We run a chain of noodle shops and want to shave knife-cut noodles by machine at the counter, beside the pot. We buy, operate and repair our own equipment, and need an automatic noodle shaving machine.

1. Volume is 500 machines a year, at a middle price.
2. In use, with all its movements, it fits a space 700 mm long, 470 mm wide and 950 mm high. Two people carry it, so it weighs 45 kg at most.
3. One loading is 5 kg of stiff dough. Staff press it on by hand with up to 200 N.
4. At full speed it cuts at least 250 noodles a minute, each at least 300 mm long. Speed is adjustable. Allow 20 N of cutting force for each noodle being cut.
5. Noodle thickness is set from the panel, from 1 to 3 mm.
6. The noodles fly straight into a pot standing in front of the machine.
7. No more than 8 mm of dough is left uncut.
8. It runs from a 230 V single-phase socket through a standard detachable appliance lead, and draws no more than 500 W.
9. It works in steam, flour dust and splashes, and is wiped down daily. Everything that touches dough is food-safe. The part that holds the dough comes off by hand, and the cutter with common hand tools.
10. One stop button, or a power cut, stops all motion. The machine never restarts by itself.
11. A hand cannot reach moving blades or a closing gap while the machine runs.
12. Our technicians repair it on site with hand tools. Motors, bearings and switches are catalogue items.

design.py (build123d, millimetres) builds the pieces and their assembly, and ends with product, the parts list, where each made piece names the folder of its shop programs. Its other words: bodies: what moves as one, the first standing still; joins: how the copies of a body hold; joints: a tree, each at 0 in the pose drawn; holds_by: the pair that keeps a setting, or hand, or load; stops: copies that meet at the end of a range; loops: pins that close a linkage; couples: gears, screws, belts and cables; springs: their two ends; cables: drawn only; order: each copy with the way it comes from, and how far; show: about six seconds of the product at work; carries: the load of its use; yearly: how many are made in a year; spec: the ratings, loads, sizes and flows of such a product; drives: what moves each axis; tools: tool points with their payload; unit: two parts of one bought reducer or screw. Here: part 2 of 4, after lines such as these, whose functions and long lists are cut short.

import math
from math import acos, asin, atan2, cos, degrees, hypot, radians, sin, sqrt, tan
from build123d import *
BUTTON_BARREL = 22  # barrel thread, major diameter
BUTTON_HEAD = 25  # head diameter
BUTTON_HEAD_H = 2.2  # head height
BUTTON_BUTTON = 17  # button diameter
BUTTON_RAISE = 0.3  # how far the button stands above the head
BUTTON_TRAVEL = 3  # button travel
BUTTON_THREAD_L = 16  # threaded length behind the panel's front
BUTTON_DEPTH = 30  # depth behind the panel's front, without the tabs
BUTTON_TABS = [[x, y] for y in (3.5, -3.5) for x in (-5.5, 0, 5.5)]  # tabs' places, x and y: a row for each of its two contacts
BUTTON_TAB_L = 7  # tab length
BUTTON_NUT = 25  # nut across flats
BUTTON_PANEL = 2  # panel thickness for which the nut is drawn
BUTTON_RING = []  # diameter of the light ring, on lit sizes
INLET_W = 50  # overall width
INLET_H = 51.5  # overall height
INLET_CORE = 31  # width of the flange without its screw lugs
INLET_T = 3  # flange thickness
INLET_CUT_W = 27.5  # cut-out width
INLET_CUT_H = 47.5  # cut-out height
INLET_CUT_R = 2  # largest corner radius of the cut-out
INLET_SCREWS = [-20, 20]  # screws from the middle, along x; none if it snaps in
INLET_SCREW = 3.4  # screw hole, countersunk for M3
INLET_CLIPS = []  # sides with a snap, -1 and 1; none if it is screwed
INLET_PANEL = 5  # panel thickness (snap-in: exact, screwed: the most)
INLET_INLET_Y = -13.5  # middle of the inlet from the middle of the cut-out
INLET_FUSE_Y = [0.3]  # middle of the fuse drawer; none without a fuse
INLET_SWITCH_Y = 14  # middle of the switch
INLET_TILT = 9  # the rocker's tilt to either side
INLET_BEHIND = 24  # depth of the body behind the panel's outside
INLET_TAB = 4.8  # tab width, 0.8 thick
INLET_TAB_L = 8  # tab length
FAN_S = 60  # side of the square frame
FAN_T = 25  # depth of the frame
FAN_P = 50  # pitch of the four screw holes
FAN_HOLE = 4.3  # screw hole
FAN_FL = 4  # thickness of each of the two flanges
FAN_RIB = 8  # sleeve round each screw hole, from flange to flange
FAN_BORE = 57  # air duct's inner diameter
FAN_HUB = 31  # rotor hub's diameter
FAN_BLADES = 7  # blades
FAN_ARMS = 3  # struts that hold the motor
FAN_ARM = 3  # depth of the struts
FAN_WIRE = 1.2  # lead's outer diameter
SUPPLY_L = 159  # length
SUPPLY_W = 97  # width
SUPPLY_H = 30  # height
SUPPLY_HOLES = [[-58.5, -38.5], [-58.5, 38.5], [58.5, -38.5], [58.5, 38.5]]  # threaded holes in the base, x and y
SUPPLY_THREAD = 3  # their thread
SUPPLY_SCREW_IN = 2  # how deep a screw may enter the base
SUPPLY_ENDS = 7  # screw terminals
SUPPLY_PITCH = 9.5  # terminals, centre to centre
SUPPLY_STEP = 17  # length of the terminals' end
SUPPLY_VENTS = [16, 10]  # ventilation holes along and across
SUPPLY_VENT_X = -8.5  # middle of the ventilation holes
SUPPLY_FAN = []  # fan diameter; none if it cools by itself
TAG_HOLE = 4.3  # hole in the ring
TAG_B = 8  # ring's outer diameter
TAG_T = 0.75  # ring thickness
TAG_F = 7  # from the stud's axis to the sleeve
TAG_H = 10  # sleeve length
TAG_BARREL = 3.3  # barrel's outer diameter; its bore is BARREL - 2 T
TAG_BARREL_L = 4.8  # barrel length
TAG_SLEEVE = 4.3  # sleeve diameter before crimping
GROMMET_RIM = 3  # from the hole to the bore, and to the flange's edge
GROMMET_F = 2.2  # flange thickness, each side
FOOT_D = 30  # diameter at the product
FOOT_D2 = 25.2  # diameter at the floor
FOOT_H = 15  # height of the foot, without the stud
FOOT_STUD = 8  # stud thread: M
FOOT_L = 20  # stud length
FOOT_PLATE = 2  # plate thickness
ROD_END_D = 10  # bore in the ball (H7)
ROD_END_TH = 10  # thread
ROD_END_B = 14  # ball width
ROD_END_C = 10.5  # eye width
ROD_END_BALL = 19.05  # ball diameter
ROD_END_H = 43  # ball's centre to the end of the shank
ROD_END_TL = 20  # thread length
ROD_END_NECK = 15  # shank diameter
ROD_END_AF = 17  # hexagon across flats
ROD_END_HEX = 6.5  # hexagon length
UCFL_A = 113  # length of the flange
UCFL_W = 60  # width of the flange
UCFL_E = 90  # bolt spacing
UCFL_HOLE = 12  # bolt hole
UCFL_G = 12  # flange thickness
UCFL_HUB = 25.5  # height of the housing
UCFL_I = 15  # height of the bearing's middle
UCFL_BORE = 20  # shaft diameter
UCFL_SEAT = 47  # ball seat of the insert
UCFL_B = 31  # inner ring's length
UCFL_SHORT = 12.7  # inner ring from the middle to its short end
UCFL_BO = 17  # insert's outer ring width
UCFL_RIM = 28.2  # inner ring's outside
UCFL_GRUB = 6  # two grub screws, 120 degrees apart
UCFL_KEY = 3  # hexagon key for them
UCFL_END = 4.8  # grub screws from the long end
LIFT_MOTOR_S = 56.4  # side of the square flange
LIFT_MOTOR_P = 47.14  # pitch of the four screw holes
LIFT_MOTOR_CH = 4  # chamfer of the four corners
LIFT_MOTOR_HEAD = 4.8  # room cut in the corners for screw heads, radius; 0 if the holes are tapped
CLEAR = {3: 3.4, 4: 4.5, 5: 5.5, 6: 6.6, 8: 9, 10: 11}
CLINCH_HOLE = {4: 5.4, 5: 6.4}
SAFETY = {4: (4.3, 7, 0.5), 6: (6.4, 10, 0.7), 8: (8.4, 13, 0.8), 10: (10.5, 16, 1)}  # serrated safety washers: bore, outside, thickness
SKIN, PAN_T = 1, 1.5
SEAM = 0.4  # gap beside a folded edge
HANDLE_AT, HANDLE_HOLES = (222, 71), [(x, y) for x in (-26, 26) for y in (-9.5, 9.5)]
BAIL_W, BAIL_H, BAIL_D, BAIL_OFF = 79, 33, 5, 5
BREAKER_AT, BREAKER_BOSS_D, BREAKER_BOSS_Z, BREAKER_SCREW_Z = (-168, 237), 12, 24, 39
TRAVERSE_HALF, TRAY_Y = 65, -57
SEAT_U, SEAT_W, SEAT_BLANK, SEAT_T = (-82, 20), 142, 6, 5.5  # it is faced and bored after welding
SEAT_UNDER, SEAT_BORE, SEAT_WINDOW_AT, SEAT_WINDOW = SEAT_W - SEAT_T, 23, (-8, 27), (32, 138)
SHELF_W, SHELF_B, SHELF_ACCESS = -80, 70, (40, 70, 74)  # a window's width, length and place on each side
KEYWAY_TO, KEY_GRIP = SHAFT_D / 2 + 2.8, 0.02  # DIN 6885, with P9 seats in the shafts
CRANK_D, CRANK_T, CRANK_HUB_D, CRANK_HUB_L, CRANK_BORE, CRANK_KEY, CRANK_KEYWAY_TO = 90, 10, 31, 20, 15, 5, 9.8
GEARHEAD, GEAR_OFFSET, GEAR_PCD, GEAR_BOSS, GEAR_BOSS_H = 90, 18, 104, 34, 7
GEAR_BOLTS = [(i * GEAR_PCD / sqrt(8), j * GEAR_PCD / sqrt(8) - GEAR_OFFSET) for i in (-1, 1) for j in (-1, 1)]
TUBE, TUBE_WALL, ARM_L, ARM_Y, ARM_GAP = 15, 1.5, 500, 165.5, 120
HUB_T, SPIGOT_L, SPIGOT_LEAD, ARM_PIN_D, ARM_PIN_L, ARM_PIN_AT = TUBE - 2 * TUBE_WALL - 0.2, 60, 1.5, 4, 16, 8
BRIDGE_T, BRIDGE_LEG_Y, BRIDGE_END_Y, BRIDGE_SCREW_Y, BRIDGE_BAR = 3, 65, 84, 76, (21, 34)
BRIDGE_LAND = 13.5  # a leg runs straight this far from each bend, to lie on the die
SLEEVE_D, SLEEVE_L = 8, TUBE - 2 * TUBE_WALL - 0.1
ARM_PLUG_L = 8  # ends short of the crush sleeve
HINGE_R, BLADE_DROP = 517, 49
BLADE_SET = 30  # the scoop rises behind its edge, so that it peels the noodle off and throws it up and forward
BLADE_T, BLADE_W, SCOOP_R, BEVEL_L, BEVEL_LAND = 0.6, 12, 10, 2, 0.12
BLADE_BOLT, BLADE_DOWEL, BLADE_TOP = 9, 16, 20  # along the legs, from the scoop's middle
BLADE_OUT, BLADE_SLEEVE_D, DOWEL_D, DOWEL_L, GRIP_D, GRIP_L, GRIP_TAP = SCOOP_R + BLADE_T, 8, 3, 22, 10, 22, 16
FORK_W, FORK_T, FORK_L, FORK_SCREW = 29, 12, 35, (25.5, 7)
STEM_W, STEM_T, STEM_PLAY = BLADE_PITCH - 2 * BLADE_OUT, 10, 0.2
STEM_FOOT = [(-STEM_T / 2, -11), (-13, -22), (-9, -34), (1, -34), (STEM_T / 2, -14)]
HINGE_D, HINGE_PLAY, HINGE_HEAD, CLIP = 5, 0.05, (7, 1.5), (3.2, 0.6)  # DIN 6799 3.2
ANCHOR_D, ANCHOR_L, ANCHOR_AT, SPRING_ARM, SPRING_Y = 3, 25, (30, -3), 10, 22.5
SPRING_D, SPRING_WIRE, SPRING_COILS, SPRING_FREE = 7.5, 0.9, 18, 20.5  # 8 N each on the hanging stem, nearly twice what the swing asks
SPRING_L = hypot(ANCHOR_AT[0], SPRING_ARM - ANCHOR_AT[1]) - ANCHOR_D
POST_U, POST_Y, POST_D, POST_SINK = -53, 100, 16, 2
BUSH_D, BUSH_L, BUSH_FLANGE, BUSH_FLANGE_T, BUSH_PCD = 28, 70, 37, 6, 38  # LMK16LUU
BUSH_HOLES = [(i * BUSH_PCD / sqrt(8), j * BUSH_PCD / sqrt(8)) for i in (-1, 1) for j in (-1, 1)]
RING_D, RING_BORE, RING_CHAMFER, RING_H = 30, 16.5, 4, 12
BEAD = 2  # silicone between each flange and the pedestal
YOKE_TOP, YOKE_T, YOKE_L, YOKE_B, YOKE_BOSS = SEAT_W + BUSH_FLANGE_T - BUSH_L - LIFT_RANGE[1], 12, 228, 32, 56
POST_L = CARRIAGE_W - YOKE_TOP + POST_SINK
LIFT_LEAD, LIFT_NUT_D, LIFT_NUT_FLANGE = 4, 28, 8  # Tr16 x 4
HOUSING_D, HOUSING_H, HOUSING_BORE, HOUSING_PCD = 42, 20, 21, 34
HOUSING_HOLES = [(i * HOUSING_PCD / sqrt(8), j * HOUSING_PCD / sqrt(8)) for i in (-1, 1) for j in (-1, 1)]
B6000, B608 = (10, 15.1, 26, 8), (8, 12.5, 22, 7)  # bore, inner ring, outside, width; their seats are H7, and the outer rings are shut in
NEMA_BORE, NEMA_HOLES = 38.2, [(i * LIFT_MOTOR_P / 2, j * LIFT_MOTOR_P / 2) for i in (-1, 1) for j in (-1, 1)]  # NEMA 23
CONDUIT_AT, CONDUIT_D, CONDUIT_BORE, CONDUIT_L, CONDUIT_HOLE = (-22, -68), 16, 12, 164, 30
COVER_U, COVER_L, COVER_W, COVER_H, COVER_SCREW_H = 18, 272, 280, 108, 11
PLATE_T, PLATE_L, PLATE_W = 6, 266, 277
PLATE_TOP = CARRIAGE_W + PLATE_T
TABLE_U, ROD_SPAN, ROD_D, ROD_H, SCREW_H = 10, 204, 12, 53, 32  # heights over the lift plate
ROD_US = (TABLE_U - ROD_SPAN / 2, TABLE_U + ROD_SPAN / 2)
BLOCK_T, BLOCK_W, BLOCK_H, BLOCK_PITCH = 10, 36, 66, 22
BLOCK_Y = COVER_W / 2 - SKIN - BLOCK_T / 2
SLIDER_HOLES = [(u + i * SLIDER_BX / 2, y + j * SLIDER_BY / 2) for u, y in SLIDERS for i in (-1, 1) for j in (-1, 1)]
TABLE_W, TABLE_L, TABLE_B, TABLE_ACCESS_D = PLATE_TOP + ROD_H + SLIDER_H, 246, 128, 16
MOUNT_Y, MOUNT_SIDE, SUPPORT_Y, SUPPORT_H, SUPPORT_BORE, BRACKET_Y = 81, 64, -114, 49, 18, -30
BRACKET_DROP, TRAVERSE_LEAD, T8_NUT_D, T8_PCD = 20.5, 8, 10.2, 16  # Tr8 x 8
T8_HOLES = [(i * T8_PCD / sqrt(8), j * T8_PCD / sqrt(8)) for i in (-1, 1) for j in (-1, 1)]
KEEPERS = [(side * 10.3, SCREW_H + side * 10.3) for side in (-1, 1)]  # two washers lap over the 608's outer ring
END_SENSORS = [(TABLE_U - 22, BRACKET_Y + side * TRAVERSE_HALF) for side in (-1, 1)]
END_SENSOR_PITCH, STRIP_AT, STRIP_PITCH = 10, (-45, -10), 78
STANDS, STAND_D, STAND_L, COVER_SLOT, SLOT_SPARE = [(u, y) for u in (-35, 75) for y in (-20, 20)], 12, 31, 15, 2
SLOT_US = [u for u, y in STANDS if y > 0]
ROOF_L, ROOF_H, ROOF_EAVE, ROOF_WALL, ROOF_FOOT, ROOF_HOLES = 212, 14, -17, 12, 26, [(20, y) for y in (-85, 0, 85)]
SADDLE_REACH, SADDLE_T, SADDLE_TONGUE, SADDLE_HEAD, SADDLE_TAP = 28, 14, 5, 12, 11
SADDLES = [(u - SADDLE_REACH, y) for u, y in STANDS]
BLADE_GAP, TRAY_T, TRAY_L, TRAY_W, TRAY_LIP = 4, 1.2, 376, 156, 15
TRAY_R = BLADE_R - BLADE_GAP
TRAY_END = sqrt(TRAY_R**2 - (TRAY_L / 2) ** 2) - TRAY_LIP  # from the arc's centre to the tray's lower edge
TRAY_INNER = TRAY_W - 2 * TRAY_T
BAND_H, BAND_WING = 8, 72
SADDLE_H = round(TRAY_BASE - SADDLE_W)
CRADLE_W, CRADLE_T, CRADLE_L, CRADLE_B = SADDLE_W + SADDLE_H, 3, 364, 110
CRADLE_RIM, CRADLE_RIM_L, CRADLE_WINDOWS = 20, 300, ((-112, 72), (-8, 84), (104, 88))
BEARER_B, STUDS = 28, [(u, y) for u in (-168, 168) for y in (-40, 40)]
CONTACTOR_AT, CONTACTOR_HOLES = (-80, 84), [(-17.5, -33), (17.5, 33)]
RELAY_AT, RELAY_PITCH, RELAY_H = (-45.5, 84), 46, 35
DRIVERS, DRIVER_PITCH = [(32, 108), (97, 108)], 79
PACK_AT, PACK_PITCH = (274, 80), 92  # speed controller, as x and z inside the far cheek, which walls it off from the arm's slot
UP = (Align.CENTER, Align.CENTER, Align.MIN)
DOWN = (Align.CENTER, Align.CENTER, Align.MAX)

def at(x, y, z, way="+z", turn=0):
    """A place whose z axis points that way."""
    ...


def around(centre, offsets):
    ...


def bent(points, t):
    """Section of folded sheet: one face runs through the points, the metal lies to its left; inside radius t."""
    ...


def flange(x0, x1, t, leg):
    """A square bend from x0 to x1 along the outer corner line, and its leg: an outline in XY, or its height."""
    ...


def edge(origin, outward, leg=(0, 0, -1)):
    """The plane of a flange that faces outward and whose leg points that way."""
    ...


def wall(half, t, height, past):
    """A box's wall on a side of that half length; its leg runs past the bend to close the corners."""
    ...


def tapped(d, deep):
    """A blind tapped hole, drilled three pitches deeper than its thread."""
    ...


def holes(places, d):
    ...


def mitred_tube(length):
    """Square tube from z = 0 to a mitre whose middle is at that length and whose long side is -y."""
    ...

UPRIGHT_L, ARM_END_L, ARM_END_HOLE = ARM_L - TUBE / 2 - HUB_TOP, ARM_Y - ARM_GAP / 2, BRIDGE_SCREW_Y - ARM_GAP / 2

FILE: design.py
def make_arm_upright():
    with BuildPart() as arm:
        add(mitred_tube(UPRIGHT_L))
        with Locations(at(0, 0, ARM_PIN_AT, "+y")):
            Hole(ARM_PIN_D / 2)
    return arm.part


def make_arm_end():
    with BuildPart() as end:
        add(mitred_tube(ARM_END_L))
        with Locations(at(0, 0, ARM_END_HOLE, "+y")):
            Hole(CLEAR[5] / 2)
    return end.part


def make_crush_sleeve():  # inside the arm end, where the bridge's screw passes
    with BuildPart() as sleeve:
        Cylinder(SLEEVE_D / 2, SLEEVE_L, align=UP)
        Hole(CLEAR[5] / 2)
    return sleeve.part


def make_arm_plug():  # flush with the arm end, clear of the cutter's grip
    with BuildPart() as plug:
        Box(TUBE - 2 * TUBE_WALL, TUBE - 2 * TUBE_WALL, ARM_PLUG_L, align=UP)
    return plug.part


BRIDGE_H = HINGE_R + FORK_T / 2 + BRIDGE_T - ARM_L


def make_bridge():
    """A hat-shaped strip whose legs lean back, so that the fork under it holds the hinge in line with the arms."""
    leg, low, high = BRIDGE_LEG_Y, 2 * BRIDGE_T + 0.5, BRIDGE_H - 2 * BRIDGE_T - 0.5
    hat = [(BRIDGE_END_Y, BRIDGE_T), (leg, BRIDGE_T), (leg, BRIDGE_H), (-leg, BRIDGE_H), (-leg, BRIDGE_T), (-BRIDGE_END_Y, BRIDGE_T)]
    with BuildPart() as bridge:
        extrude(Plane.YZ * bent(hat, BRIDGE_T), amount=FORK_L, both=True)
        with BuildSketch(Plane.XZ):
            Polygon((-TUBE / 2, -1), (TUBE / 2, -1), (TUBE / 2, low), (BRIDGE_BAR[1], BRIDGE_H - BRIDGE_LAND), (BRIDGE_BAR[1], BRIDGE_H + 1), (BRIDGE_BAR[0], BRIDGE_H + 1),
                    (BRIDGE_BAR[0], high), (-TUBE / 2, BRIDGE_LAND), align=None)
        extrude(amount=BRIDGE_END_Y + 1, both=True, mode=Mode.INTERSECT)
        with Locations((0, -BRIDGE_SCREW_Y), (0, BRIDGE_SCREW_Y)):
            Hole(CLEAR[5] / 2)
        with Locations((FORK_SCREW[0], -FORK_SCREW[1]), FORK_SCREW):
            Hole(CLEAR[4] / 2)
    return bridge.part


def fork_outline():
    with BuildSketch() as outline:
        with Locations((-STEM_T / 2, 0)):
            RectangleRounded(FORK_L + STEM_T / 2, FORK_W, 2, align=(Align.MIN, Align.CENTER))
    return outline.sketch


def make_fork():
    """The slot's floor stops the stem both hanging down and flipped up."""
    with BuildPart() as fork:
        extrude(fork_outline(), amount=FORK_T / 2, both=True)
        Box(STEM_T, STEM_W + 2 * STEM_PLAY, FORK_T, mode=Mode.SUBTRACT)
        with Locations((FORK_SCREW[0], -FORK_SCREW[1]), FORK_SCREW):
            Hole(2)
        with Locations(at(0, 0, 0, "+y")):
            Hole(HINGE_D / 2)
        with Locations(at(ANCHOR_AT[0], 0, ANCHOR_AT[1], "+y")):
            Hole(ANCHOR_D / 2)
    return fork.part


SCOOP = Pos(0, 0, -BLADE_DROP) * Rot(0, -BLADE_SET, 0) * Pos(BLADE_W / 2, 0, BLADE_OUT)  # the middle of a scoop, from the hinge; its z runs up the legs
STEM_BOLT, STEM_DOWEL = ((p.X, p.Z) for p in ((SCOOP * Pos(0, 0, up)).position for up in (BLADE_BOLT, BLADE_DOWEL)))


def stem_outline():
    head = STEM_T / 2 - 0.3
    with BuildSketch() as outline:
        with BuildLine():
            ThreePointArc((head, 0), (0, head), (-head, 0))
            Polyline((-head, 0), (-STEM_T / 2, -3), *STEM_FOOT, (STEM_T / 2, -3), (head, 0))
        make_face()
        fillet([outline.vertices().sort_by_distance((*STEM_FOOT[0], 0))[0]], 6)
        fillet([outline.vertices().sort_by_distance((*corner, 0))[0] for corner in STEM_FOOT[1:]], 4)
    return outline.sketch


def make_stem():
    """Food-grade acetal, which runs dry on the stainless pin; a blade lies on each flank."""
    with BuildPart() as stem:
        extrude(stem_outline(), amount=STEM_W / 2, both=True)
        Hole(HINGE_D / 2)
        for place, d in (((0, -SPRING_ARM), ANCHOR_D), (STEM_DOWEL, DOWEL_D), (STEM_BOLT, CLEAR[4])):
            with Locations(place):
                Hole(d / 2)
    return stem.part


BEVEL = [(BLADE_OUT - BEVEL_LAND, -BLADE_W / 2), (SCOOP_R, BEVEL_L - BLADE_W / 2)]


def make_blade():
    """A U-shaped scoop, bevelled inside toward -z; the noodle passes through it. A bolt holds it, and a dowel gives it its set."""
    with BuildPart() as blade:
        with BuildSketch():
            for r, mode in ((BLADE_OUT, Mode.ADD), (SCOOP_R, Mode.SUBTRACT)):
                with Locations((0, BLADE_TOP)):
                    SlotCenterToCenter(2 * BLADE_TOP, 2 * r, rotation=90, mode=mode)
            Rectangle(2 * BLADE_TOP, 2 * BLADE_TOP, mode=Mode.INTERSECT)
        extrude(amount=BLADE_W / 2, both=True)
        with Locations((0, 0, -BLADE_W / 2)):
            Cone(BEVEL[0][0], BEVEL[1][0] - 0.01, BEVEL_L, align=UP, mode=Mode.SUBTRACT)
        for up, d in ((BLADE_BOLT, CLEAR[4]), (BLADE_DOWEL, DOWEL_D + 0.2)):
            with Locations(at(0, up, 0, "+x")):
                Hole(d / 2)
    return blade.part


def make_blade_sleeve():  # between a blade's legs
    with BuildPart() as sleeve:
        Cylinder(BLADE_SLEEVE_D / 2, 2 * SCOOP_R, align=UP)
        Hole(CLEAR[4] / 2)
    return sleeve.part


HINGE_GROOVE, HINGE_L = FORK_W + 0.2, FORK_W + 2.5


def make_hinge_pin():
    with BuildPart() as pin:
        Cylinder(HINGE_HEAD[0] / 2, HINGE_HEAD[1], align=DOWN)
        Cylinder((HINGE_D - HINGE_PLAY) / 2, HINGE_L, align=UP)
        chamfer(pin.edges().sort_by(Axis.Z)[-1], 0.4)
        with BuildSketch(Plane.XY.offset(HINGE_GROOVE)):
            Circle(HINGE_D)
            Circle(CLIP[0] / 2, mode=Mode.SUBTRACT)
        extrude(amount=CLIP[1] + 0.05, mode=Mode.SUBTRACT)
    return pin.part


def make_cutter_spring():  # its hooks lie in the anchors' necks and are not drawn
    with BuildPart() as spring:
        Cylinder(SPRING_D / 2, SPRING_L, align=UP)
        Hole(SPRING_D / 2 - SPRING_WIRE)
    return spring.part


# ---------------------------------------------------------------- Lift
def stand(d, length, thread, deep):
    """A round bar, chamfered at both ends, and tapped there if it has a thread."""
    with BuildPart() as bar:
        Cylinder(d / 2, length, align=UP)
        chamfer(bar.edges().filter_by(GeomType.CIRCLE), 0.5)
        if thread:
            with Locations(at(0, 0, length), at(0, 0, 0, "-z")):
                add(tapped(thread, deep), mode=Mode.SUBTRACT)
    return bar.part


POST_TAP, STAND_TAP, BLOCK_TAP = 18, 10, 10


def make_lift_post():
    return stand(POST_D, POST_L, 8, POST_TAP)


def make_bush_cap():
    """Sheds flour from the bush."""
    with BuildPart() as ring:
        Cylinder(RING_D / 2, RING_H, align=UP)
        chamfer(ring.edges().sort_by(Axis.Z)[-1], RING_CHAMFER)
        Hole(RING_BORE / 2)
    return ring.part


def yoke_outline():
    with BuildSketch() as outline:
        RectangleRounded(YOKE_L, YOKE_B, 4)
        Circle(YOKE_BOSS / 2)
        fillet(outline.vertices().filter_by(lambda v: abs(v.X) < YOKE_BOSS / 2 and abs(v.Y) > 1), 10)
    return outline.sketch


def make_yoke():
    with BuildPart() as yoke:
        extrude(yoke_outline(), amount=-YOKE_T)
        Hole(LIFT_NUT_D / 2 + 0.1)
        with Locations(*BUSH_HOLES):
            Hole(2.5)
        with Locations((-POST_Y, 0), (POST_Y, 0)):
            CounterBoreHole(CLEAR[8] / 2, POST_D / 2 + 0.1, POST_SINK)
    return yoke.part


def make_thrust_housing():
    with BuildPart() as housing:
        Cylinder(HOUSING_D / 2, HOUSING_H, align=DOWN)
        CounterBoreHole(HOUSING_BORE / 2, B6000[2] / 2, 2 * B6000[3])
        chamfer(housing.edges().filter_by(GeomType.CIRCLE).group_by(Axis.Z)[-1], 0.5)
        with Locations(*HOUSING_HOLES):
            add(tapped(4, BLOCK_TAP), mode=Mode.SUBTRACT)
    return housing.part


def make_conduit():  # M16 x 1.5 at the top
    with BuildPart() as conduit:
        Cylinder(CONDUIT_D / 2, CONDUIT_L, align=DOWN)
        Hole(CONDUIT_BORE / 2)
        chamfer(conduit.edges().filter_by(GeomType.CIRCLE), 0.5)
    return conduit.part


# ---------------------------------------------------------------- Carriage
BLOCKS = [(u, y) for u in ROD_US for y in (-BLOCK_Y, BLOCK_Y)]
BLOCK_SCREWS = [(u + side * BLOCK_PITCH / 2, y) for u, y in BLOCKS + [(TABLE_U, MOUNT_Y), (TABLE_U, SUPPORT_Y)] for side in (-1, 1)]
BRACKET_SCREWS = [(TABLE_U + side * BLOCK_PITCH / 2, BRACKET_Y) for side in (-1, 1)]
END_SENSOR_SCREWS = [(u - 6, y + side * END_SENSOR_PITCH / 2) for u, y in END_SENSORS for side in (-1, 1)]
STRIP_SCREWS = around(STRIP_AT, [(0, -STRIP_PITCH / 2), (0, STRIP_PITCH / 2)])


def make_lift_plate():
    with BuildPart() as plate:
        with BuildSketch():
            with Locations((COVER_U, 0)):
                RectangleRounded(PLATE_L, PLATE_W, 3)
            holes([(POST_U, -POST_Y), (POST_U, POST_Y)], CLEAR[8])
            holes(BLOCK_SCREWS, CLEAR[5])
            holes(END_SENSOR_SCREWS + STRIP_SCREWS, 3)
            holes([CONDUIT_AT], CONDUIT_D)
        extrude(amount=PLATE_T)
    return plate.part


def upright_outline(width, height):
    with BuildSketch() as outline:
        Rectangle(width, height, align=(Align.CENTER, Align.MIN))
        fillet(outline.vertices().group_by(Axis.Y)[-1], 4)
    return outline.sketch


def upright(width, height):
    """A plate that stands on its edge, on two M5 screws."""
    with BuildPart() as block:
        extrude(upright_outline(width, height), amount=BLOCK_T / 2, both=True)
        with Locations(at(-BLOCK_PITCH / 2, 0, 0, "-y"), at(BLOCK_PITCH / 2, 0, 0, "-y")):
            add(tapped(5, BLOCK_TAP), mode=Mode.SUBTRACT)
    return block.part


def make_rod_block():
    with BuildPart() as block:
        add(upright(BLOCK_W, BLOCK_H))
        with Locations((0, ROD_H)):
            Hole(ROD_D / 2)
        with Locations((0, COVER_SCREW_H - PLATE_T)):
            Hole(2)
        with Locations(at(0, BLOCK_H, 0, "+y")):
            Cylinder(2.5, BLOCK_H - ROD_H, align=DOWN, mode=Mode.SUBTRACT)
    return block.part


def make_motor_mount():
    with BuildPart() as mount:
        add(upright(MOUNT_SIDE, MOUNT_SIDE))
        with Locations((0, SCREW_H)):
            Hole(NEMA_BORE / 2)
            with Locations(*NEMA_HOLES):
                Hole(2)
    return mount.part


def make_screw_support():
    with BuildPart() as support:
        add(upright(BLOCK_W, SUPPORT_H))
        with Locations((0, SCREW_H, BLOCK_T / 2)):
            CounterBoreHole(SUPPORT_BORE / 2, B608[2] / 2, B608[3])
        with Locations(*KEEPERS):
            Hole(2)
    return support.part


BRACKET_BORE = TABLE_W - PLATE_TOP - SCREW_H


def make_nut_bracket():  # its lower edge trips the end sensors
    with BuildPart() as bracket:
        add(upright(BLOCK_W, BRACKET_BORE + BRACKET_DROP))
        with Locations((0, BRACKET_BORE)):
            Hole(T8_NUT_D / 2 + 0.1)
            with Locations(*T8_HOLES):
                Hole(1.5)
    return bracket.part


def make_traverse_rod():
    return stand(ROD_D, PLATE_W, None, 0)


def make_traverse_table():
    with BuildPart() as table:
        with BuildSketch():
            with Locations((TABLE_U, 0)):
                RectangleRounded(TABLE_L, TABLE_B, 3)
            holes(SLIDER_HOLES + BRACKET_SCREWS, CLEAR[5])
            holes(STANDS, CLEAR[6])
            holes([(POST_U, -POST_Y - TRAY_Y), (POST_U, POST_Y + TRAY_Y)], TABLE_ACCESS_D)  # a driver reaches the posts' screws
            with Locations((2 * TABLE_U, 22)):
                RectangleRounded(80, 60, 10, mode=Mode.SUBTRACT)
        extrude(amount=PLATE_T)
    return table.part


def make_tray_post():
    return stand(STAND_D, STAND_L, 6, STAND_TAP)


def saddle_outline():
    step, back = SADDLE_HEAD / 2 - SADDLE_REACH, -SADDLE_HEAD / 2 - SADDLE_REACH
    with BuildSketch() as outline:
        Polygon((back, 0), (SADDLE_T / 2, 0), (SADDLE_T / 2, SADDLE_TONGUE), (step, SADDLE_TONGUE), (step, SADDLE_H), (back, SADDLE_H), align=None)
        fillet(outline.vertices().sort_by_distance((step, SADDLE_TONGUE, 0))[0], 3.2)
    return outline.sketch


def make_tray_saddle():
    with BuildPart() as saddle:
        extrude(saddle_outline(), amount=SADDLE_T / 2, both=True)
        with Locations(at(0, 0, 0, "+y")):
            Hole(CLEAR[6] / 2)
        with Locations(at(-SADDLE_REACH, SADDLE_H, 0, "+y")):
            add(tapped(6, SADDLE_TAP), mode=Mode.SUBTRACT)
    return saddle.part


ROOF_SCREWS = [place for u in SLOT_US for place in around((u, 0), ROOF_HOLES)]


def make_slot_roof():  # its foot is bedded in silicone
    with BuildPart() as roof:
        extrude(Plane.XZ * bent([(ROOF_FOOT, SKIN), (ROOF_WALL, SKIN), (ROOF_WALL, ROOF_H), (ROOF_EAVE, ROOF_H)], SKIN), amount=ROOF_L / 2, both=True)
        with Locations(*ROOF_HOLES):
            Hole(CLEAR[4] / 2)
    return roof.part


def make_carriage_cover():
    with BuildPart() as cover:
        with BuildSketch():
            Rectangle(COVER_L - 4 * SKIN, COVER_W - 4 * SKIN)
            with Locations(*[(u - COVER_U, 0) for u in SLOT_US]):
                SlotCenterToCenter(2 * (TRAVERSE_HALF + STANDS[1][1] + SLOT_SPARE), COVER_SLOT, rotation=90, mode=Mode.SUBTRACT)
            holes([(u - COVER_U, y) for u, y in ROOF_SCREWS], CLINCH_HOLE[4])
        extrude(amount=-SKIN)
        for side in (-1, 1):
            add(edge((0, side * COVER_W / 2, 0), (0, side, 0)) * wall(COVER_L / 2, SKIN, COVER_H, 2 * SKIN - SEAM))
            add(edge((side * COVER_L / 2, 0, 0), (side, 0, 0)) * wall(COVER_W / 2, SKIN, COVER_H, SKIN - SEAM))
        with Locations(*[at(u - COVER_U, 0, COVER_SCREW_H - COVER_H, "+y") for u in ROD_US]):
            Hole(CLEAR[4] / 2)
    return cover.part


# ---------------------------------------------------------------- Tray
def make_tray_plate():  # a channel, to bear the hands that press the dough on
    with BuildPart() as plate:
        with BuildSketch():
            RectangleRounded(CRADLE_L, CRADLE_B - 4 * CRADLE_T, 8)
            holes(SADDLES + STUDS, CLEAR[6])
            for u, length in CRADLE_WINDOWS:
                with Locations((u, 0)):
                    RectangleRounded(length, CRADLE_B - 44, 12, mode=Mode.SUBTRACT)
        extrude(amount=CRADLE_T)
        rim = edge((0, -CRADLE_B / 2, 0), (0, -1, 0), (0, 0, 1)) * flange(-CRADLE_RIM_L / 2, CRADLE_RIM_L / 2, CRADLE_T, CRADLE_RIM)
        add([rim, rim.mirror(Plane.XZ)])
    return plate.part


def tray_profile(inset):
    """The tray seen from the side, so far inside its surface; the origin is the middle of its lower edge."""
    with BuildSketch() as profile:
        with Locations((0, -TRAY_END)):
            Circle(TRAY_R - inset)
        Rectangle(TRAY_L - 2 * inset, TRAY_R, align=(Align.CENTER, Align.MIN), mode=Mode.INTERSECT)
        fillet(profile.vertices().filter_by(lambda v: v.Y > 1 and abs(v.X) > 1), 2 * TRAY_T - inset)
    return profile.sketch


def make_tray_top():
    with BuildPart() as top:
        with BuildSketch(Plane.XZ):
            add(tray_profile(0))
            add(tray_profile(TRAY_T), mode=Mode.SUBTRACT)
        extrude(amount=TRAY_INNER / 2, both=True)
    return top.part


def make_tray_side():
    with BuildPart() as side:
        extrude(tray_profile(0), amount=TRAY_T)
    return side.part


def make_tray_band():
    """Stiffens the nose of the tray."""
    half = TRAY_W / 2 + TRAY_T
    with BuildPart() as band:
        extrude(bent([(BAND_WING, half), (0, half), (0, -half), (BAND_WING, -half)], TRAY_T), amount=BAND_H)
    return band.part


def make_tray_bearer():
    with BuildPart() as bearer:
        with BuildSketch():
            Rectangle(BEARER_B, TRAY_INNER)
            holes([(0, y) for u, y in STUDS if u > 0], 6)
        extrude(amount=CRADLE_T)
    return bearer.part


# ---------------------------------------------------------------- Standard parts
HEX_AF = {3: 5.5, 4: 7, 5: 8, 6: 10, 8: 13, 10: 16, 16: 24}
NUT_H, THIN_NUT_H = {3: 2.4, 4: 3.2, 5: 4.7, 8: 6.8, 10: 8.4}, {8: 4, 10: 5, 16: 8}
LOCK_WASHER_T, WASHER_T, INSERT_H = 0.5, 0.8, {4: 1.8, 5: 1.5, 8: 2.4, 10: 3}
HEADS = {  # diameter or width across flats, height, socket
    "ISO4762": {3: (5.5, 3, 2.5), 4: (7, 4, 3), 5: (8.5, 5, 4), 6: (10, 6, 5), 8: (13, 8, 6), 10: (16, 10, 8)},
    "ISO7380": {3: (5.7, 1.65, 2), 4: (7.6, 2.2, 2.5), 5: (9.5, 2.75, 3), 6: (10.5, 3.3, 4)},
    "ISO4017": {6: (10, 4, 0), 8: (13, 5.3, 0), 10: (16, 6.4, 0)},
    "ISO10642": {3: (6.72, 0, 2), 4: (8.96, 0, 2.5)},
    "ISO4026": {5: (5, 0, 2.5)},
}


def make_screw(name):
    """A screw by its standard name, such as ISO4762 M4x12."""
    standard, size = name.split(" M")
    d, length = map(int, size.split("x"))
    across, high, socket = HEADS[standard][d]
    with BuildPart() as screw:
        Cylinder(d / 2, length, align=DOWN)
        chamfer(screw.edges().sort_by(Axis.Z)[0], min(0.12 * d, 0.6))
        if standard == "ISO4762":
            Cylinder(across / 2, high, align=UP)
        elif standard == "ISO10642":
            Cone(d / 2, across / 2, (across - d) / 2, align=DOWN)
        elif standard == "ISO4017":
            with BuildSketch():
                RegularPolygon(across / 2, 6, major_radius=False)
            extrude(amount=high)
        elif standard == "ISO7380":
            with BuildSketch(Plane.XZ):
                with BuildLine():
                    Polyline((0.25 * across, high), (0, high), (0, 0), (across / 2, 0), (across / 2, 0.15 * high))
                    RadiusArc((across / 2, 0.15 * high), (0.25 * across, high), -0.6 * across)
                make_face()
            revolve(axis=Axis.Z)
        if socket:
            with BuildSketch(Plane.XY.offset(high)):
                RegularPolygon(socket / 2, 6, major_radius=False)
            extrude(amount=-0.4 * d, mode=Mode.SUBTRACT)
    return screw.part


def make_nut(d, high, across=None):
    with BuildPart() as nut:
        with BuildSketch():
            RegularPolygon((across or HEX_AF[d]) / 2, 6, major_radius=False)
            Circle(d / 2, mode=Mode.SUBTRACT)
        extrude(amount=high)
    return nut.part


def turned(*steps, bore=0):
    """A round part along z, from steps (diameter, from, to)."""
    with BuildPart() as part:
        for d, z0, z1 in steps:
            with Locations((0, 0, z0)):
                Cylinder(d / 2, z1 - z0, align=UP)
        if bore:
            Hole(bore / 2)
    return part.part


def make_insert_nut(d):  # ISO 10511
    with BuildPart() as nut:
        add(make_nut(d, NUT_H[d]))
        add(turned((0.94 * HEX_AF[d], NUT_H[d], NUT_H[d] + INSERT_H[d]), bore=d))
    return nut.part


def make_cutter_grip():
    with BuildPart() as grip:
        Cylinder(GRIP_D / 2, GRIP_L, align=UP)
        fillet(grip.edges().sort_by(Axis.Z)[-1], 3)
        Cylinder(2, GRIP_TAP, align=UP, mode=Mode.SUBTRACT)
    return grip.part


def make_bush_seal():
    with BuildPart() as bead:
        with BuildSketch():
            RectangleRounded(BUSH_FLANGE + 2 * BEAD, BUSH_FLANGE + 2 * BEAD, 4 + BEAD)
            RectangleRounded(BUSH_FLANGE, BUSH_FLANGE, 4, mode=Mode.SUBTRACT)
        extrude(amount=BEAD)
    return bead.part


def make_safety_washer(d):
    return turned((SAFETY[d][1], 0, SAFETY[d][2]), bore=SAFETY[d][0])


def make_bearing_lock_nut():  # KM0
    with BuildPart() as nut:
        with BuildSketch():
            Circle(9)
            Circle(5, mode=Mode.SUBTRACT)
            with PolarLocations(9, 4):
                Rectangle(4, 3, mode=Mode.SUBTRACT)
        extrude(amount=4)
    return nut.part


def make_tab_washer():  # MB0; only the inner tab and the one that is bent into the nut are drawn
    with BuildPart() as washer:
        add(turned((13.5, 0, 1), bore=10.1))
        with Locations((4.5, 0), (-7, 0)):
            Box(1.6, 2.9, 1, align=UP)
        with Locations((-7.45, 0)):
            Box(0.7, 2.9, 4.5, align=UP)
    return washer.part


def make_cable_tie():
    """Drawn tight round both cables of the loop, whose weight it passes to the conduit's mouth."""
    with BuildPart() as tie:
        add(turned((13.6, 0, 4.8), bore=10.6))
        with Locations((0, 8.5)):
            Box(8, 5, 6, align=UP)
    return tie.part


def make_clinch_nut(d):
    return turned((CLINCH_HOLE[d], -0.9, 0), ({4: 7.9, 5: 8.7}[d], 0, 2), bore=d)


def make_inner_ring(size):
    return turned((size[1], 0, size[3]), bore=size[0])


def make_outer_ring(size):
    return turned((size[2], 0, size[3]), bore=size[1] + 0.6)


def make_key(width, length):  # DIN 6885 A
    with BuildPart() as key:
        with BuildSketch():
            SlotOverall(length, width)
        extrude(amount=width)
    return key.part


def make_hinge_clip():
    with BuildPart() as clip:
        with BuildSketch():
            Circle(3.5)
            Circle(CLIP[0] / 2, mode=Mode.SUBTRACT)
            Rectangle(4, 2.7, align=(Align.MIN, Align.CENTER), mode=Mode.SUBTRACT)
        extrude(amount=CLIP[1])
    return clip.part


def make_anchor_pin():
    """Grooved pin with a neck for the spring's hook; z = 0 is the middle of the neck."""
    return turned((ANCHOR_D, 3 - ANCHOR_L, -0.5), (2, -0.5, 0.5), (ANCHOR_D, 0.5, 3))


def make_handle_plate():
    with BuildPart() as plate:
        with BuildSketch():
            RectangleRounded(BAIL_W - BAIL_D - 2, 30, 3)
            holes(HANDLE_HOLES, CLEAR[4])
        extrude(amount=1.5)
        with BuildSketch(Plane.YZ):
            with Locations((0, BAIL_OFF)):
                Circle(BAIL_D / 2 + 1.7)
            Rectangle(BAIL_D + 3.4, BAIL_OFF, align=(Align.CENTER, Align.MIN))
            holes([(0, BAIL_OFF)], BAIL_D + 0.4)
        extrude(amount=(BAIL_W - BAIL_D) / 2 - 1, both=True)
    return plate.part


def make_handle_bail():
    with BuildPart() as bail:
        with BuildLine(Plane.XY.offset(BAIL_OFF)):
            FilletPolyline((BAIL_W / 2 - 14, 0), (BAIL_W / 2 + 2, 0), (BAIL_W / 2 + 2, BAIL_H), (-BAIL_W / 2 - 2, BAIL_H), (-BAIL_W / 2 - 2, 0), (14 - BAIL_W / 2, 0), radius=5)
        with BuildSketch(Plane.YZ.offset(BAIL_W / 2 - 14)):
            with Locations((0, BAIL_OFF)):
                Circle(BAIL_D / 2)
        sweep()
        with Locations(at(0, BAIL_H, BAIL_OFF, "+x")):
            Cylinder(BAIL_OFF - 0.2, BAIL_W - 8)  # the grip
    return bail.part


def make_stop_body():
    with BuildPart() as body:
        add(turned((29.5, 0, 4), (24, 4, 19), (22, -13, 0)))
        with Locations((0, 0, 19)):
            Hole(9.1, 10)
    return body.part


def make_stop_head():
    with BuildPart() as head:
        add(turned((18, 14, 25), (32, 25, 33)))
        fillet(head.edges().sort_by(Axis.Z)[-1], 3)
    return head.part


def make_stop_contacts():
    with BuildPart() as contacts:
        with Locations((0, 0, -13)):
            Box(38, 22, 32, align=DOWN)
        with Locations((0, 0, -45)):
            Box(38, 1, 12, align=UP, mode=Mode.SUBTRACT)
    return contacts.part


def make_speed_knob():
    with BuildPart() as knob:
        add(turned((17, 12, 39)))
        fillet(knob.edges().sort_by(Axis.Z)[-1], 2)
        with Locations(at(0, 0, 12, "-z")):
            Hole(3.03, 14)
    return knob.part


def make_breaker():
    with BuildPart() as breaker:
        Box(34, 90, 30, align=UP)
        fillet(breaker.edges().filter_by(Axis.Z), 2)
        with Locations((5, 8, 30)):
            Box(12, 7, 6, align=UP)
        with Locations((5, -20, 30)):
            Cylinder(4, 2, align=UP)
        with Locations((0, -BREAKER_BOSS_Z), (0, BREAKER_BOSS_Z)):
            Cylinder(BREAKER_BOSS_D / 2, 4, align=DOWN)  # the wires enter from behind
        with Locations(at(0, -BREAKER_SCREW_Z, 0, "-z"), at(0, BREAKER_SCREW_Z, 0, "-z")):
            Hole(2, 9)
    return breaker.part


def make_contactor():
    with BuildPart() as contactor:
        with BuildSketch():
            RectangleRounded(45, 75, 2)
            holes(CONTACTOR_HOLES, CLEAR[4])
        extrude(amount=3)
        Box(45, 57, 28, align=UP)
        Box(45, 28, 42, align=UP)
    return contactor.part

def make_relay():
    with BuildPart() as relay:
        with BuildSketch():
            RectangleRounded(22, RELAY_PITCH + 10, 3)
            holes([(0, -RELAY_PITCH / 2), (0, RELAY_PITCH / 2)], CLEAR[4])
        extrude(amount=3)
        Box(22, RELAY_PITCH - 12, RELAY_H, align=UP)
    return relay.part


def make_driver():
    with BuildPart() as driver:
        with BuildSketch():
            Rectangle(55, 88)
            holes([(0, -DRIVER_PITCH / 2), (0, DRIVER_PITCH / 2)], CLEAR[4])
        extrude(amount=3)
        Box(55, 70, 21, align=UP)
        with Locations((-20, 14, 21), (-20, -20, 21), (20, 20, 21)):
            Box(10, 24, 5, align=UP)  # pluggable terminals: motor, supply, signals
    return driver.part


def make_terminal_bar(pitch, width, high, screw):
    with BuildPart() as bar:
        with BuildSketch():
            RectangleRounded(pitch + 10, width, 2)
            holes([(-pitch / 2, 0), (pitch / 2, 0)], CLEAR[screw])
        extrude(amount=3)
        Box(pitch - 10, width, high, align=UP)
    return bar.part


def make_speed_pack():
    with BuildPart() as pack:
        with BuildSketch():
            RectangleRounded(PACK_PITCH + 10, 60, 3)
            holes([(-PACK_PITCH / 2, 0), (PACK_PITCH / 2, 0)], CLEAR[4])
        extrude(amount=3)
        Box(PACK_PITCH - 12, 60, 45, align=UP)
    return pack.part


def make_end_sensor():
    with BuildPart() as sensor:
        with BuildSketch():
            RectangleRounded(30, 18, 2)
            holes([(-6, -END_SENSOR_PITCH / 2), (-6, END_SENSOR_PITCH / 2)], CLEAR[3])
        extrude(amount=10)
    return sensor.part


def make_gearmotor():
    with BuildPart() as motor:
        with BuildSketch():
            with Locations((0, -GEAR_OFFSET)):
                RectangleRounded(GEARHEAD, GEARHEAD, 6)
        extrude(amount=-72)
        with Locations((0, -GEAR_OFFSET, 0)):
            add(turned((86, -162, -72), (GEARHEAD, -226, -162)))  # brake and fan lie under the cowl
        with Locations((56, -GEAR_OFFSET, -115)):
            Box(32, 44, 50)  # terminal box
        Cylinder(GEAR_BOSS / 2 - 0.015, GEAR_BOSS_H, align=UP)
        with Locations((0, 0, GEAR_BOSS_H)):
            Hole(CRANK_BORE / 2 + 0.03, GEAR_BOSS_H + 20)
        with Locations(*GEAR_BOLTS):
            Hole(4, 16)
    return motor.part


def make_gearmotor_shaft():
    with BuildPart() as shaft:
        add(turned((CRANK_BORE, -19.9, 37)))
        chamfer(shaft.edges().sort_by(Axis.Z)[-1], 0.8)
        with BuildSketch(Plane.YZ.offset(CRANK_BORE / 2)):
            with Locations((0, 21)):
                SlotOverall(25, CRANK_KEY - KEY_GRIP, rotation=90)
        extrude(amount=-3, mode=Mode.SUBTRACT)
    return shaft.part


def make_coupling(d, length, motor_bore):
    with BuildPart() as coupling:
        Cylinder(d / 2, length, align=UP)
        Hole(motor_bore / 2)
        with Locations((0, 0, length)):
            Hole(4, length / 2)
        with Locations(at(d / 3.2, d / 2, 5, "+y"), at(d / 3.2, d / 2, length - 5, "+y")):
            Hole(2, d / 3)  # the clamp screws' heads lie in these
    return coupling.part


def make_collar():
    with BuildPart() as collar:
        add(turned((12, 0, 1), (16, 1, 7), bore=8))
        Box(8, 1, 7, align=(Align.MIN, Align.CENTER, Align.MIN), mode=Mode.SUBTRACT)
        with Locations(at(6, 0, 4, "+y")):
            Cylinder(1.25, 8)  # the clamp screw
    return collar.part


def make_lift_bush():
    with BuildPart() as bush:
        with BuildSketch():
            RectangleRounded(BUSH_FLANGE, BUSH_FLANGE, 4)
        extrude(amount=BUSH_FLANGE_T)
        Cylinder(BUSH_D / 2 - 0.01, BUSH_L - BUSH_FLANGE_T, align=DOWN)
        Hole(POST_D / 2 + 0.02)
        with Locations(*[(x, y, BUSH_FLANGE_T) for x, y in BUSH_HOLES]):
            CounterBoreHole(CLEAR[4] / 2, 3.75, 4.1, BUSH_FLANGE_T)
    return bush.part


THRUST_W = SEAT_UNDER - 2 * B6000[3]


def make_lift_screw():
    with BuildPart() as screw:
        add(turned((8, SHELF_W + 22, SHELF_W + 36), (16, SHELF_W + 36, THRUST_W - 2), (14, THRUST_W - 2, THRUST_W), (10, THRUST_W, SEAT_W - 0.3)))
        with Locations((5, 0, SEAT_UNDER - 0.5)):
            Box(3, 3, SEAT_T + 1, align=UP, mode=Mode.SUBTRACT)  # for the tab washer
    return screw.part


def make_screw_nut(flange_d, flange_t, body, below, above, bore, places, d):
    """A flanged nut for a lead screw; its flange lies under z = 0."""
    with BuildPart() as nut:
        add(turned((flange_d, -flange_t, 0), (body, -below, above), bore=bore))
        with Locations(*places):
            Hole(d / 2, flange_t)
    return nut.part


# ---------------------------------------------------------------- Bought units, to their data sheets
def make_button_body():
    with BuildPart() as body:
        with Locations((0, 0, BUTTON_HEAD_H / 2)):
            Cylinder(BUTTON_HEAD / 2, BUTTON_HEAD_H)
        chamfer(body.edges().sort_by(Axis.Z)[-1], 0.8)
        with Locations((0, 0, -BUTTON_THREAD_L / 2)):
            Cylinder(BUTTON_BARREL / 2, BUTTON_THREAD_L)
        with Locations((0, 0, -BUTTON_DEPTH / 2)):
            Cylinder(BUTTON_BARREL / 2 - 1, BUTTON_DEPTH)  # plastic switch block
        with Locations(*[(x, y, -BUTTON_DEPTH - BUTTON_TAB_L / 2) for x, y in BUTTON_TABS]):
            Box(0.5, 2.2 if BUTTON_BARREL < 14 else 2.8, BUTTON_TAB_L)
        with Locations(*[Location((x, y, -BUTTON_DEPTH - BUTTON_TAB_L + 2), (0, 90, 0)) for x, y in BUTTON_TABS]):
            Cylinder(0.6, 1, mode=Mode.SUBTRACT)
        for ring in BUTTON_RING:  # light ring round the button
            with Locations((0, 0, BUTTON_HEAD_H)):
                Cylinder(ring / 2, 0.5, mode=Mode.SUBTRACT)
        with Locations((0, 0, BUTTON_HEAD_H - 2.6 - BUTTON_TRAVEL)):
            Cylinder(BUTTON_BUTTON / 2 + 0.1, 9, align=(Align.CENTER, Align.CENTER, Align.MIN), mode=Mode.SUBTRACT)
    return body.part


def make_button_button():
    with BuildPart() as button:
        with Locations((0, 0, BUTTON_HEAD_H - 2.5)):
            Cylinder(BUTTON_BUTTON / 2, 2.5 + BUTTON_RAISE, align=(Align.CENTER, Align.CENTER, Align.MIN))
        fillet(button.edges().sort_by(Axis.Z)[-1], 0.25)
    return button.part


def make_button_nut():
    with BuildPart() as nut:
        with BuildSketch(Plane.XY.offset(-BUTTON_PANEL)):
            RegularPolygon(BUTTON_NUT / 2, 6, major_radius=False)
            Circle(BUTTON_BARREL / 2 + 0.04, mode=Mode.SUBTRACT)
        extrude(amount=-3)
    return nut.part


def make_inlet_inlet():
    floor = INLET_T - 16.5  # the pins stand on it
    with BuildPart() as inlet:
        with BuildSketch():
            RectangleRounded(INLET_CORE, INLET_H, 2)
            for x in INLET_SCREWS:
                with Locations((x, 0)):
                    Circle(INLET_W / 2 - abs(x))
            make_hull()
        extrude(amount=INLET_T)
        with BuildSketch():
            RectangleRounded(INLET_CUT_W - 0.4, INLET_CUT_H - 0.4, INLET_CUT_R + 0.3)
        extrude(amount=-INLET_BEHIND)
        with BuildSketch(Plane.XY.offset(INLET_T)):
            with Locations((0, INLET_INLET_Y)):
                Polygon((-12.3, -8.3), (12.3, -8.3), (12.3, 3.3), (7.3, 8.3), (-7.3, 8.3), (-12.3, 3.3), align=None)
        extrude(amount=-16.5, mode=Mode.SUBTRACT)
        with Locations((-7, INLET_INLET_Y - 2, floor - 0.5), (7, INLET_INLET_Y - 2, floor - 0.5), (0, INLET_INLET_Y + 2, floor - 0.5)):
            Box(2, 4, 15.5, align=(Align.CENTER, Align.CENTER, Align.MIN))
        with Locations((-7, INLET_INLET_Y - 2, -INLET_BEHIND), (7, INLET_INLET_Y - 2, -INLET_BEHIND), (0, INLET_INLET_Y + 2, -INLET_BEHIND), *[(x, INLET_SWITCH_Y + y, -INLET_BEHIND) for x in (-4, 4) for y in (-3.5, 3.5)]):
            Box(0.8, INLET_TAB, 2 * INLET_TAB_L)
        with Locations((0, INLET_SWITCH_Y, INLET_T)):
            Box(19.2, 13, 18, mode=Mode.SUBTRACT)  # the rocker's well
        for x in INLET_SCREWS:
            with Locations((x, 0, INLET_T)):
                CounterSinkHole(INLET_SCREW / 2, 3.2)
        for side in INLET_CLIPS:  # snaps that spring out behind the panel
            with BuildSketch(Plane.XZ):
                Polygon((side * (INLET_CUT_W / 2 - 0.5), -INLET_PANEL - 0.1), (side * (INLET_CUT_W / 2 + 1), -INLET_PANEL - 0.1), (side * (INLET_CUT_W / 2 - 0.5), -INLET_PANEL - 7), align=None)
            extrude(amount=4, both=True)
        for y in INLET_FUSE_Y:
            with BuildSketch(Plane.XY.offset(INLET_T)):
                with Locations((0, y)):
                    Rectangle(24, 8)
                    Rectangle(23, 7, mode=Mode.SUBTRACT)
                with Locations((0, y - 3)):
                    Rectangle(7, 2)  # notch to pull the drawer out
            extrude(amount=-1.5, mode=Mode.SUBTRACT)
    return inlet.part


def make_inlet_rocker():
    with BuildPart() as rocker:
        with BuildSketch(Plane.XZ):
            Polygon((-8.8, 3.2), (0, 1.8), (8.8, 3.2), (8.2, -3), (-8.2, -3), align=None)
        extrude(amount=6.3, both=True)
    return rocker.part.moved(Location((0, INLET_SWITCH_Y, INLET_T - 1), (0, -INLET_TILT, 0)))


def make_fan_frame():
    with BuildPart() as frame:
        with BuildSketch(Plane.XY, Plane.XY.offset(FAN_T - FAN_FL)):
            RectangleRounded(FAN_S, FAN_S, (FAN_S - FAN_P) * 0.42)
        extrude(amount=FAN_FL)
        with Locations((0, 0, FAN_T / 2)):
            Cylinder(FAN_S / 2 - 0.2, FAN_T)
            Cylinder(FAN_BORE / 2, FAN_T, mode=Mode.SUBTRACT)
        with Locations((0, 0, FAN_ARM / 2)):
            Cylinder(FAN_HUB / 2, FAN_ARM)  # motor's base, with the circuit board inside
        reach = (FAN_BORE + 1 - FAN_HUB) / 2 + 1
        for k in range(FAN_ARMS):
            with Locations(Location((0, 0, 0), (0, 0, 360 / FAN_ARMS * k - 90)) * Location((FAN_HUB / 2 - 1 + reach / 2, 0, FAN_ARM / 2))):
                Box(reach, 2 * FAN_WIRE + 1.4, FAN_ARM)
        with Locations(*[(x, y, FAN_T / 2) for x in (-FAN_P / 2, FAN_P / 2) for y in (-FAN_P / 2, FAN_P / 2)]):
            Cylinder(FAN_RIB / 2, FAN_T)
            Cylinder(FAN_HOLE / 2, FAN_T, mode=Mode.SUBTRACT)
        with Locations((0, -FAN_HUB / 2 + 1 - FAN_S / 2, FAN_WIRE / 2)):
            Box(2 * FAN_WIRE + 0.1, FAN_S, FAN_WIRE + 0.1, mode=Mode.SUBTRACT)  # the leads' channel, out through the flange
    return frame.part


def make_fan_rotor():
    low, high = FAN_ARM + 0.4, FAN_T - 0.5
    tall, tip = high - low - 0.8, FAN_BORE / 2 - 0.012 * FAN_S - 0.1
    with BuildPart() as blade:
        for r, lean in ((FAN_HUB / 2 - 0.6, 48), (tip + 2, 28)):
            c, s = math.cos(math.radians(lean)), math.sin(math.radians(lean))
            half = tall / s / 2 * 0.94
            with BuildSketch(Plane((r, 0, (low + high) / 2), (0, c, s), (1, 0, 0))):
                with BuildLine():
                    ThreePointArc((-half, 0), (0, half * 0.14 + 0.5 + FAN_S / 150), (half, 0))
                    ThreePointArc((half, 0), (0, half * 0.14), (-half, 0))
                make_face()
        loft()
        with Locations((0, 0, (low + high) / 2)):
            Cylinder(tip, high - low, mode=Mode.INTERSECT)
    with BuildPart() as rotor:
        with Locations((0, 0, (low + high) / 2)):
            Cylinder(FAN_HUB / 2, high - low)
        fillet(rotor.edges().group_by(Axis.Z)[-1], FAN_HUB * 0.04)
        for k in range(FAN_BLADES):
            add(blade.part.rotate(Axis.Z, 360 / FAN_BLADES * k))
    return rotor.part


def make_supply_supply():
    edge = SUPPLY_L / 2 - SUPPLY_STEP  # the cover ends here, the terminals begin
    side = -SUPPLY_W / 2 + 3 + SUPPLY_ENDS * SUPPLY_PITCH / 2  # middle of the terminals
    low = Align.CENTER, Align.CENTER, Align.MIN
    with BuildPart() as supply:
        with Locations((-SUPPLY_STEP / 2, 0, 0)):
            Box(SUPPLY_L - SUPPLY_STEP, SUPPLY_W, SUPPLY_H, align=low)
        Box(SUPPLY_L, SUPPLY_W, 1.5, align=low)
        with Locations((edge + SUPPLY_STEP / 2 - 1, side, 0)):
            Box(SUPPLY_STEP - 2, SUPPLY_ENDS * SUPPLY_PITCH + 1.5, SUPPLY_H - 13, align=low)
        with Locations(*[(edge + SUPPLY_STEP / 2 - 1, side + (k - SUPPLY_ENDS / 2) * SUPPLY_PITCH, 0) for k in range(SUPPLY_ENDS + 1)]):
            Box(SUPPLY_STEP - 2, 1.5, SUPPLY_H - 5, align=low)
        with Locations(*[(edge + SUPPLY_STEP / 2, side + (k + 0.5 - SUPPLY_ENDS / 2) * SUPPLY_PITCH, SUPPLY_H - 13) for k in range(SUPPLY_ENDS)]):
            Cylinder(SUPPLY_PITCH * 0.35, 2.5, align=low)  # terminal screws
        with Locations(*[(edge + SUPPLY_STEP / 2, side + (k + 0.5 - SUPPLY_ENDS / 2) * SUPPLY_PITCH, SUPPLY_H - 10.5) for k in range(SUPPLY_ENDS)]):
            Box(SUPPLY_PITCH * 0.6, 1, 1.6, mode=Mode.SUBTRACT)
        with Locations(Location((edge, SUPPLY_W / 2 - 5, SUPPLY_H / 2), (0, 90, 0))):
            Cylinder(2.5, 4, align=low)  # trims the output voltage
        with Locations((SUPPLY_VENT_X, 0, SUPPLY_H)):
            with GridLocations(8, 8, *SUPPLY_VENTS):
                Cylinder(2.5, 2, mode=Mode.SUBTRACT)
        for fan in SUPPLY_FAN:
            with BuildSketch(Plane.XY.offset(SUPPLY_H)):
                with Locations((-SUPPLY_L / 2 + fan / 2 + 8, 0)):
                    for r in (1, 0.78, 0.56):
                        Circle(r * fan / 2)
                        Circle(r * fan / 2 - 4, mode=Mode.SUBTRACT)
                    Rectangle(fan, 3, mode=Mode.SUBTRACT)
                    Rectangle(3, fan, mode=Mode.SUBTRACT)
            extrude(amount=-1, mode=Mode.SUBTRACT)
        with Locations(*[(x, y, 0) for x, y in SUPPLY_HOLES]):
            Cylinder(SUPPLY_THREAD / 2, SUPPLY_SCREW_IN, align=low, mode=Mode.SUBTRACT)
    return supply.part


def make_tag_terminal():
    with BuildPart() as terminal:
        with BuildSketch():
            Circle(TAG_B / 2)
            with Locations((TAG_F / 2 - 0.1, 0)):
                Rectangle(TAG_F - 0.2, 0.85 * TAG_BARREL)  # the neck, which runs into the barrel
            Circle(TAG_HOLE / 2, mode=Mode.SUBTRACT)
        extrude(amount=TAG_T)
        with BuildSketch(Plane.YZ.offset(TAG_F - 0.8)):
            with Locations((0, TAG_BARREL / 2)):
                Circle(TAG_BARREL / 2)
                Circle(TAG_BARREL / 2 - TAG_T, mode=Mode.SUBTRACT)
        extrude(amount=TAG_BARREL_L)
    return terminal.part


def make_tag_sleeve():
    with BuildPart() as sleeve:
        with BuildSketch(Plane.YZ.offset(TAG_F)):
            with Locations((0, TAG_BARREL / 2)):
                Circle(TAG_SLEEVE / 2)
                Circle(TAG_BARREL / 2 + 0.03, mode=Mode.SUBTRACT)
        extrude(amount=TAG_H)
    return sleeve.part


def make_grommet(hole, panel):
    with BuildPart() as grommet:
        with Locations((0, 0, GROMMET_F / 2), (0, 0, -panel - GROMMET_F / 2)):
            Cylinder(hole / 2 + GROMMET_RIM, GROMMET_F)
        fillet(grommet.edges(), 0.4 * GROMMET_F)
        Cylinder(hole / 2, panel, align=DOWN)  # the groove that the panel sits in
        Hole(hole / 2 - GROMMET_RIM)
    return grommet.part


def make_foot_stud():
    with BuildPart() as stud:
        with Locations((0, 0, FOOT_L / 2)):
            Cylinder(FOOT_STUD / 2, FOOT_L)
        chamfer(stud.edges().group_by(Axis.Z)[-1], FOOT_STUD * 0.1)
        with Locations((0, 0, -FOOT_PLATE / 2)):
            Cylinder(FOOT_D / 2 - 1, FOOT_PLATE)
    return stud.part


def make_foot_foot():
    with BuildPart() as foot:
        with Locations((0, 0, -FOOT_H / 2)):
            Cone(FOOT_D2 / 2, FOOT_D / 2, FOOT_H)
        fillet(foot.edges().group_by(Axis.Z)[0], 0.06 * FOOT_D)
        with Locations((0, 0, -FOOT_PLATE / 2)):
            Cylinder(FOOT_D / 2 - 1, FOOT_PLATE, mode=Mode.SUBTRACT)  # rubber reaches round the plate's edge
    return foot.part


def make_rod_end_body(head):
    with BuildPart() as body:
        with Locations(Location((0, 0, 0), (90, 0, 0))):
            Cylinder(head / 2, ROD_END_C)
        fillet(body.edges().filter_by(GeomType.CIRCLE), ROD_END_C * 0.15)
        with Locations((0, 0, -ROD_END_H)):
            Cylinder(ROD_END_NECK / 2, ROD_END_H - ROD_END_BALL / 4 - head / 4, align=(Align.CENTER, Align.CENTER, Align.MIN))
        with BuildSketch(Plane.XY.offset(-ROD_END_H)):
            RegularPolygon(ROD_END_AF / 2, 6, major_radius=False)
        extrude(amount=ROD_END_HEX)
        with Locations((0, 0, -ROD_END_H)):
            Cylinder(ROD_END_TH / 2, ROD_END_TL, align=(Align.CENTER, Align.CENTER, Align.MIN), mode=Mode.SUBTRACT)  # tapped
        with Locations(Location((0, ROD_END_C / 2, 0), (90, 0, 0)), Location((0, -ROD_END_C / 2, 0), (90, 0, 0))):
            Cylinder(ROD_END_BALL * 0.35 + head * 0.15, ROD_END_C * 0.1, mode=Mode.SUBTRACT)  # the race lies a little below the eye's faces
        Sphere(ROD_END_BALL / 2 + 0.03, mode=Mode.SUBTRACT)
    return body.part


def make_rod_end_ball():
    with BuildPart() as ball:
        Sphere(ROD_END_BALL / 2)
        Box(ROD_END_BALL, ROD_END_B, ROD_END_BALL, mode=Mode.INTERSECT)
        with Locations(Location((0, 0, 0), (90, 0, 0))):
            Cylinder(ROD_END_D / 2, ROD_END_B, mode=Mode.SUBTRACT)
    return ball.part


def make_ucfl_housing():
    with BuildPart() as housing:
        with BuildSketch():
            Circle(UCFL_W / 2)
            with Locations((-UCFL_E / 2, 0), (UCFL_E / 2, 0)):
                Circle((UCFL_A - UCFL_E) / 2)
            make_hull()
        extrude(amount=UCFL_G)
        fillet(housing.edges().group_by(Axis.Z)[-1], 1.5)
        with Locations((0, 0, UCFL_G)):
            Cone(UCFL_W / 2 - 2, 0.46 * UCFL_W, UCFL_HUB - UCFL_G, align=(Align.CENTER, Align.CENTER, Align.MIN))
        with Locations(Pos(0, 0, (UCFL_G + UCFL_HUB) / 2 + 1) * Rot(0, 0, -50) * Rot(0, 90, 0)):  # the grease nipple
            Cylinder(3.5, UCFL_W / 2 + 4, align=(Align.CENTER, Align.CENTER, Align.MIN))
            Cylinder(2.2, UCFL_W / 2 + 8, align=(Align.CENTER, Align.CENTER, Align.MIN))
        with Locations((0, 0, UCFL_I)):
            Sphere(UCFL_SEAT / 2 + 0.05, mode=Mode.SUBTRACT)  # the insert swivels in this seat
        with Locations((0, 0, UCFL_I / 2)):
            Box(UCFL_SEAT + 0.1, UCFL_BO + 0.6, UCFL_I, mode=Mode.SUBTRACT)  # the insert goes in here, turned on edge
        Cylinder(0.43 * UCFL_W, 0.7 * UCFL_G, mode=Mode.SUBTRACT)  # the back is hollow
        with Locations((-UCFL_E / 2, 0), (UCFL_E / 2, 0)):
            Cylinder(UCFL_HOLE / 2, 3 * UCFL_G, mode=Mode.SUBTRACT)
    return housing.part


def make_ucfl_outer_ring():
    with BuildPart() as ring:
        Sphere(UCFL_SEAT / 2)
        Cylinder(UCFL_SEAT, UCFL_BO, mode=Mode.INTERSECT)
        Cylinder(UCFL_RIM / 2 + 0.05, UCFL_BO, mode=Mode.SUBTRACT)
        with Locations((0, 0, -UCFL_BO / 2), (0, 0, UCFL_BO / 2)):
            Cylinder(0.2 * UCFL_RIM + 0.3 * UCFL_SEAT, 2.4, mode=Mode.SUBTRACT)  # the seals lie a little deep
    return Pos(0, 0, UCFL_I) * ring.part


def make_ucfl_inner_ring():
    with BuildPart() as ring:
        Cylinder(UCFL_RIM / 2, UCFL_B, align=(Align.CENTER, Align.CENTER, Align.MIN))
        chamfer(ring.edges().filter_by(GeomType.CIRCLE), 0.6)
        Cylinder(UCFL_BORE / 2, 3 * UCFL_B, mode=Mode.SUBTRACT)
        for turn in (-100, 20):
            side = Pos(0, 0, UCFL_B - UCFL_END) * Rot(0, 0, turn) * Pos(UCFL_RIM / 2, 0, 0) * Rot(0, 90, 0)
            with Locations(side):
                Cylinder(UCFL_GRUB / 2, 1.6, mode=Mode.SUBTRACT)  # a grub screw, just under the surface
            with BuildSketch(Plane(side)):
                RegularPolygon(UCFL_KEY / math.sqrt(3), 6)
            extrude(amount=-3, mode=Mode.SUBTRACT)
    return Pos(0, 0, UCFL_I - UCFL_SHORT) * ring.part


def lift_motor_helper(top, tall):
    """A length of the body behind the flange, with room for the screw heads."""
    with BuildPart() as block:
        with Locations((0, 0, top - tall / 2)):
            Box(LIFT_MOTOR_S, LIFT_MOTOR_S, tall)
        chamfer(block.edges().filter_by(Axis.Z), LIFT_MOTOR_CH)
        if LIFT_MOTOR_HEAD:
            for a in (45, 135, 225, 315):
                with Locations(Location((0, 0, 0), (0, 0, a)) * Location((LIFT_MOTOR_P * 0.7071, 0, top - tall / 2))):
                    Cylinder(LIFT_MOTOR_HEAD, tall, mode=Mode.SUBTRACT)
                    Box(LIFT_MOTOR_S, 2 * LIFT_MOTOR_HEAD, tall, align=(Align.MIN, Align.CENTER, Align.CENTER), mode=Mode.SUBTRACT)
    return block.part
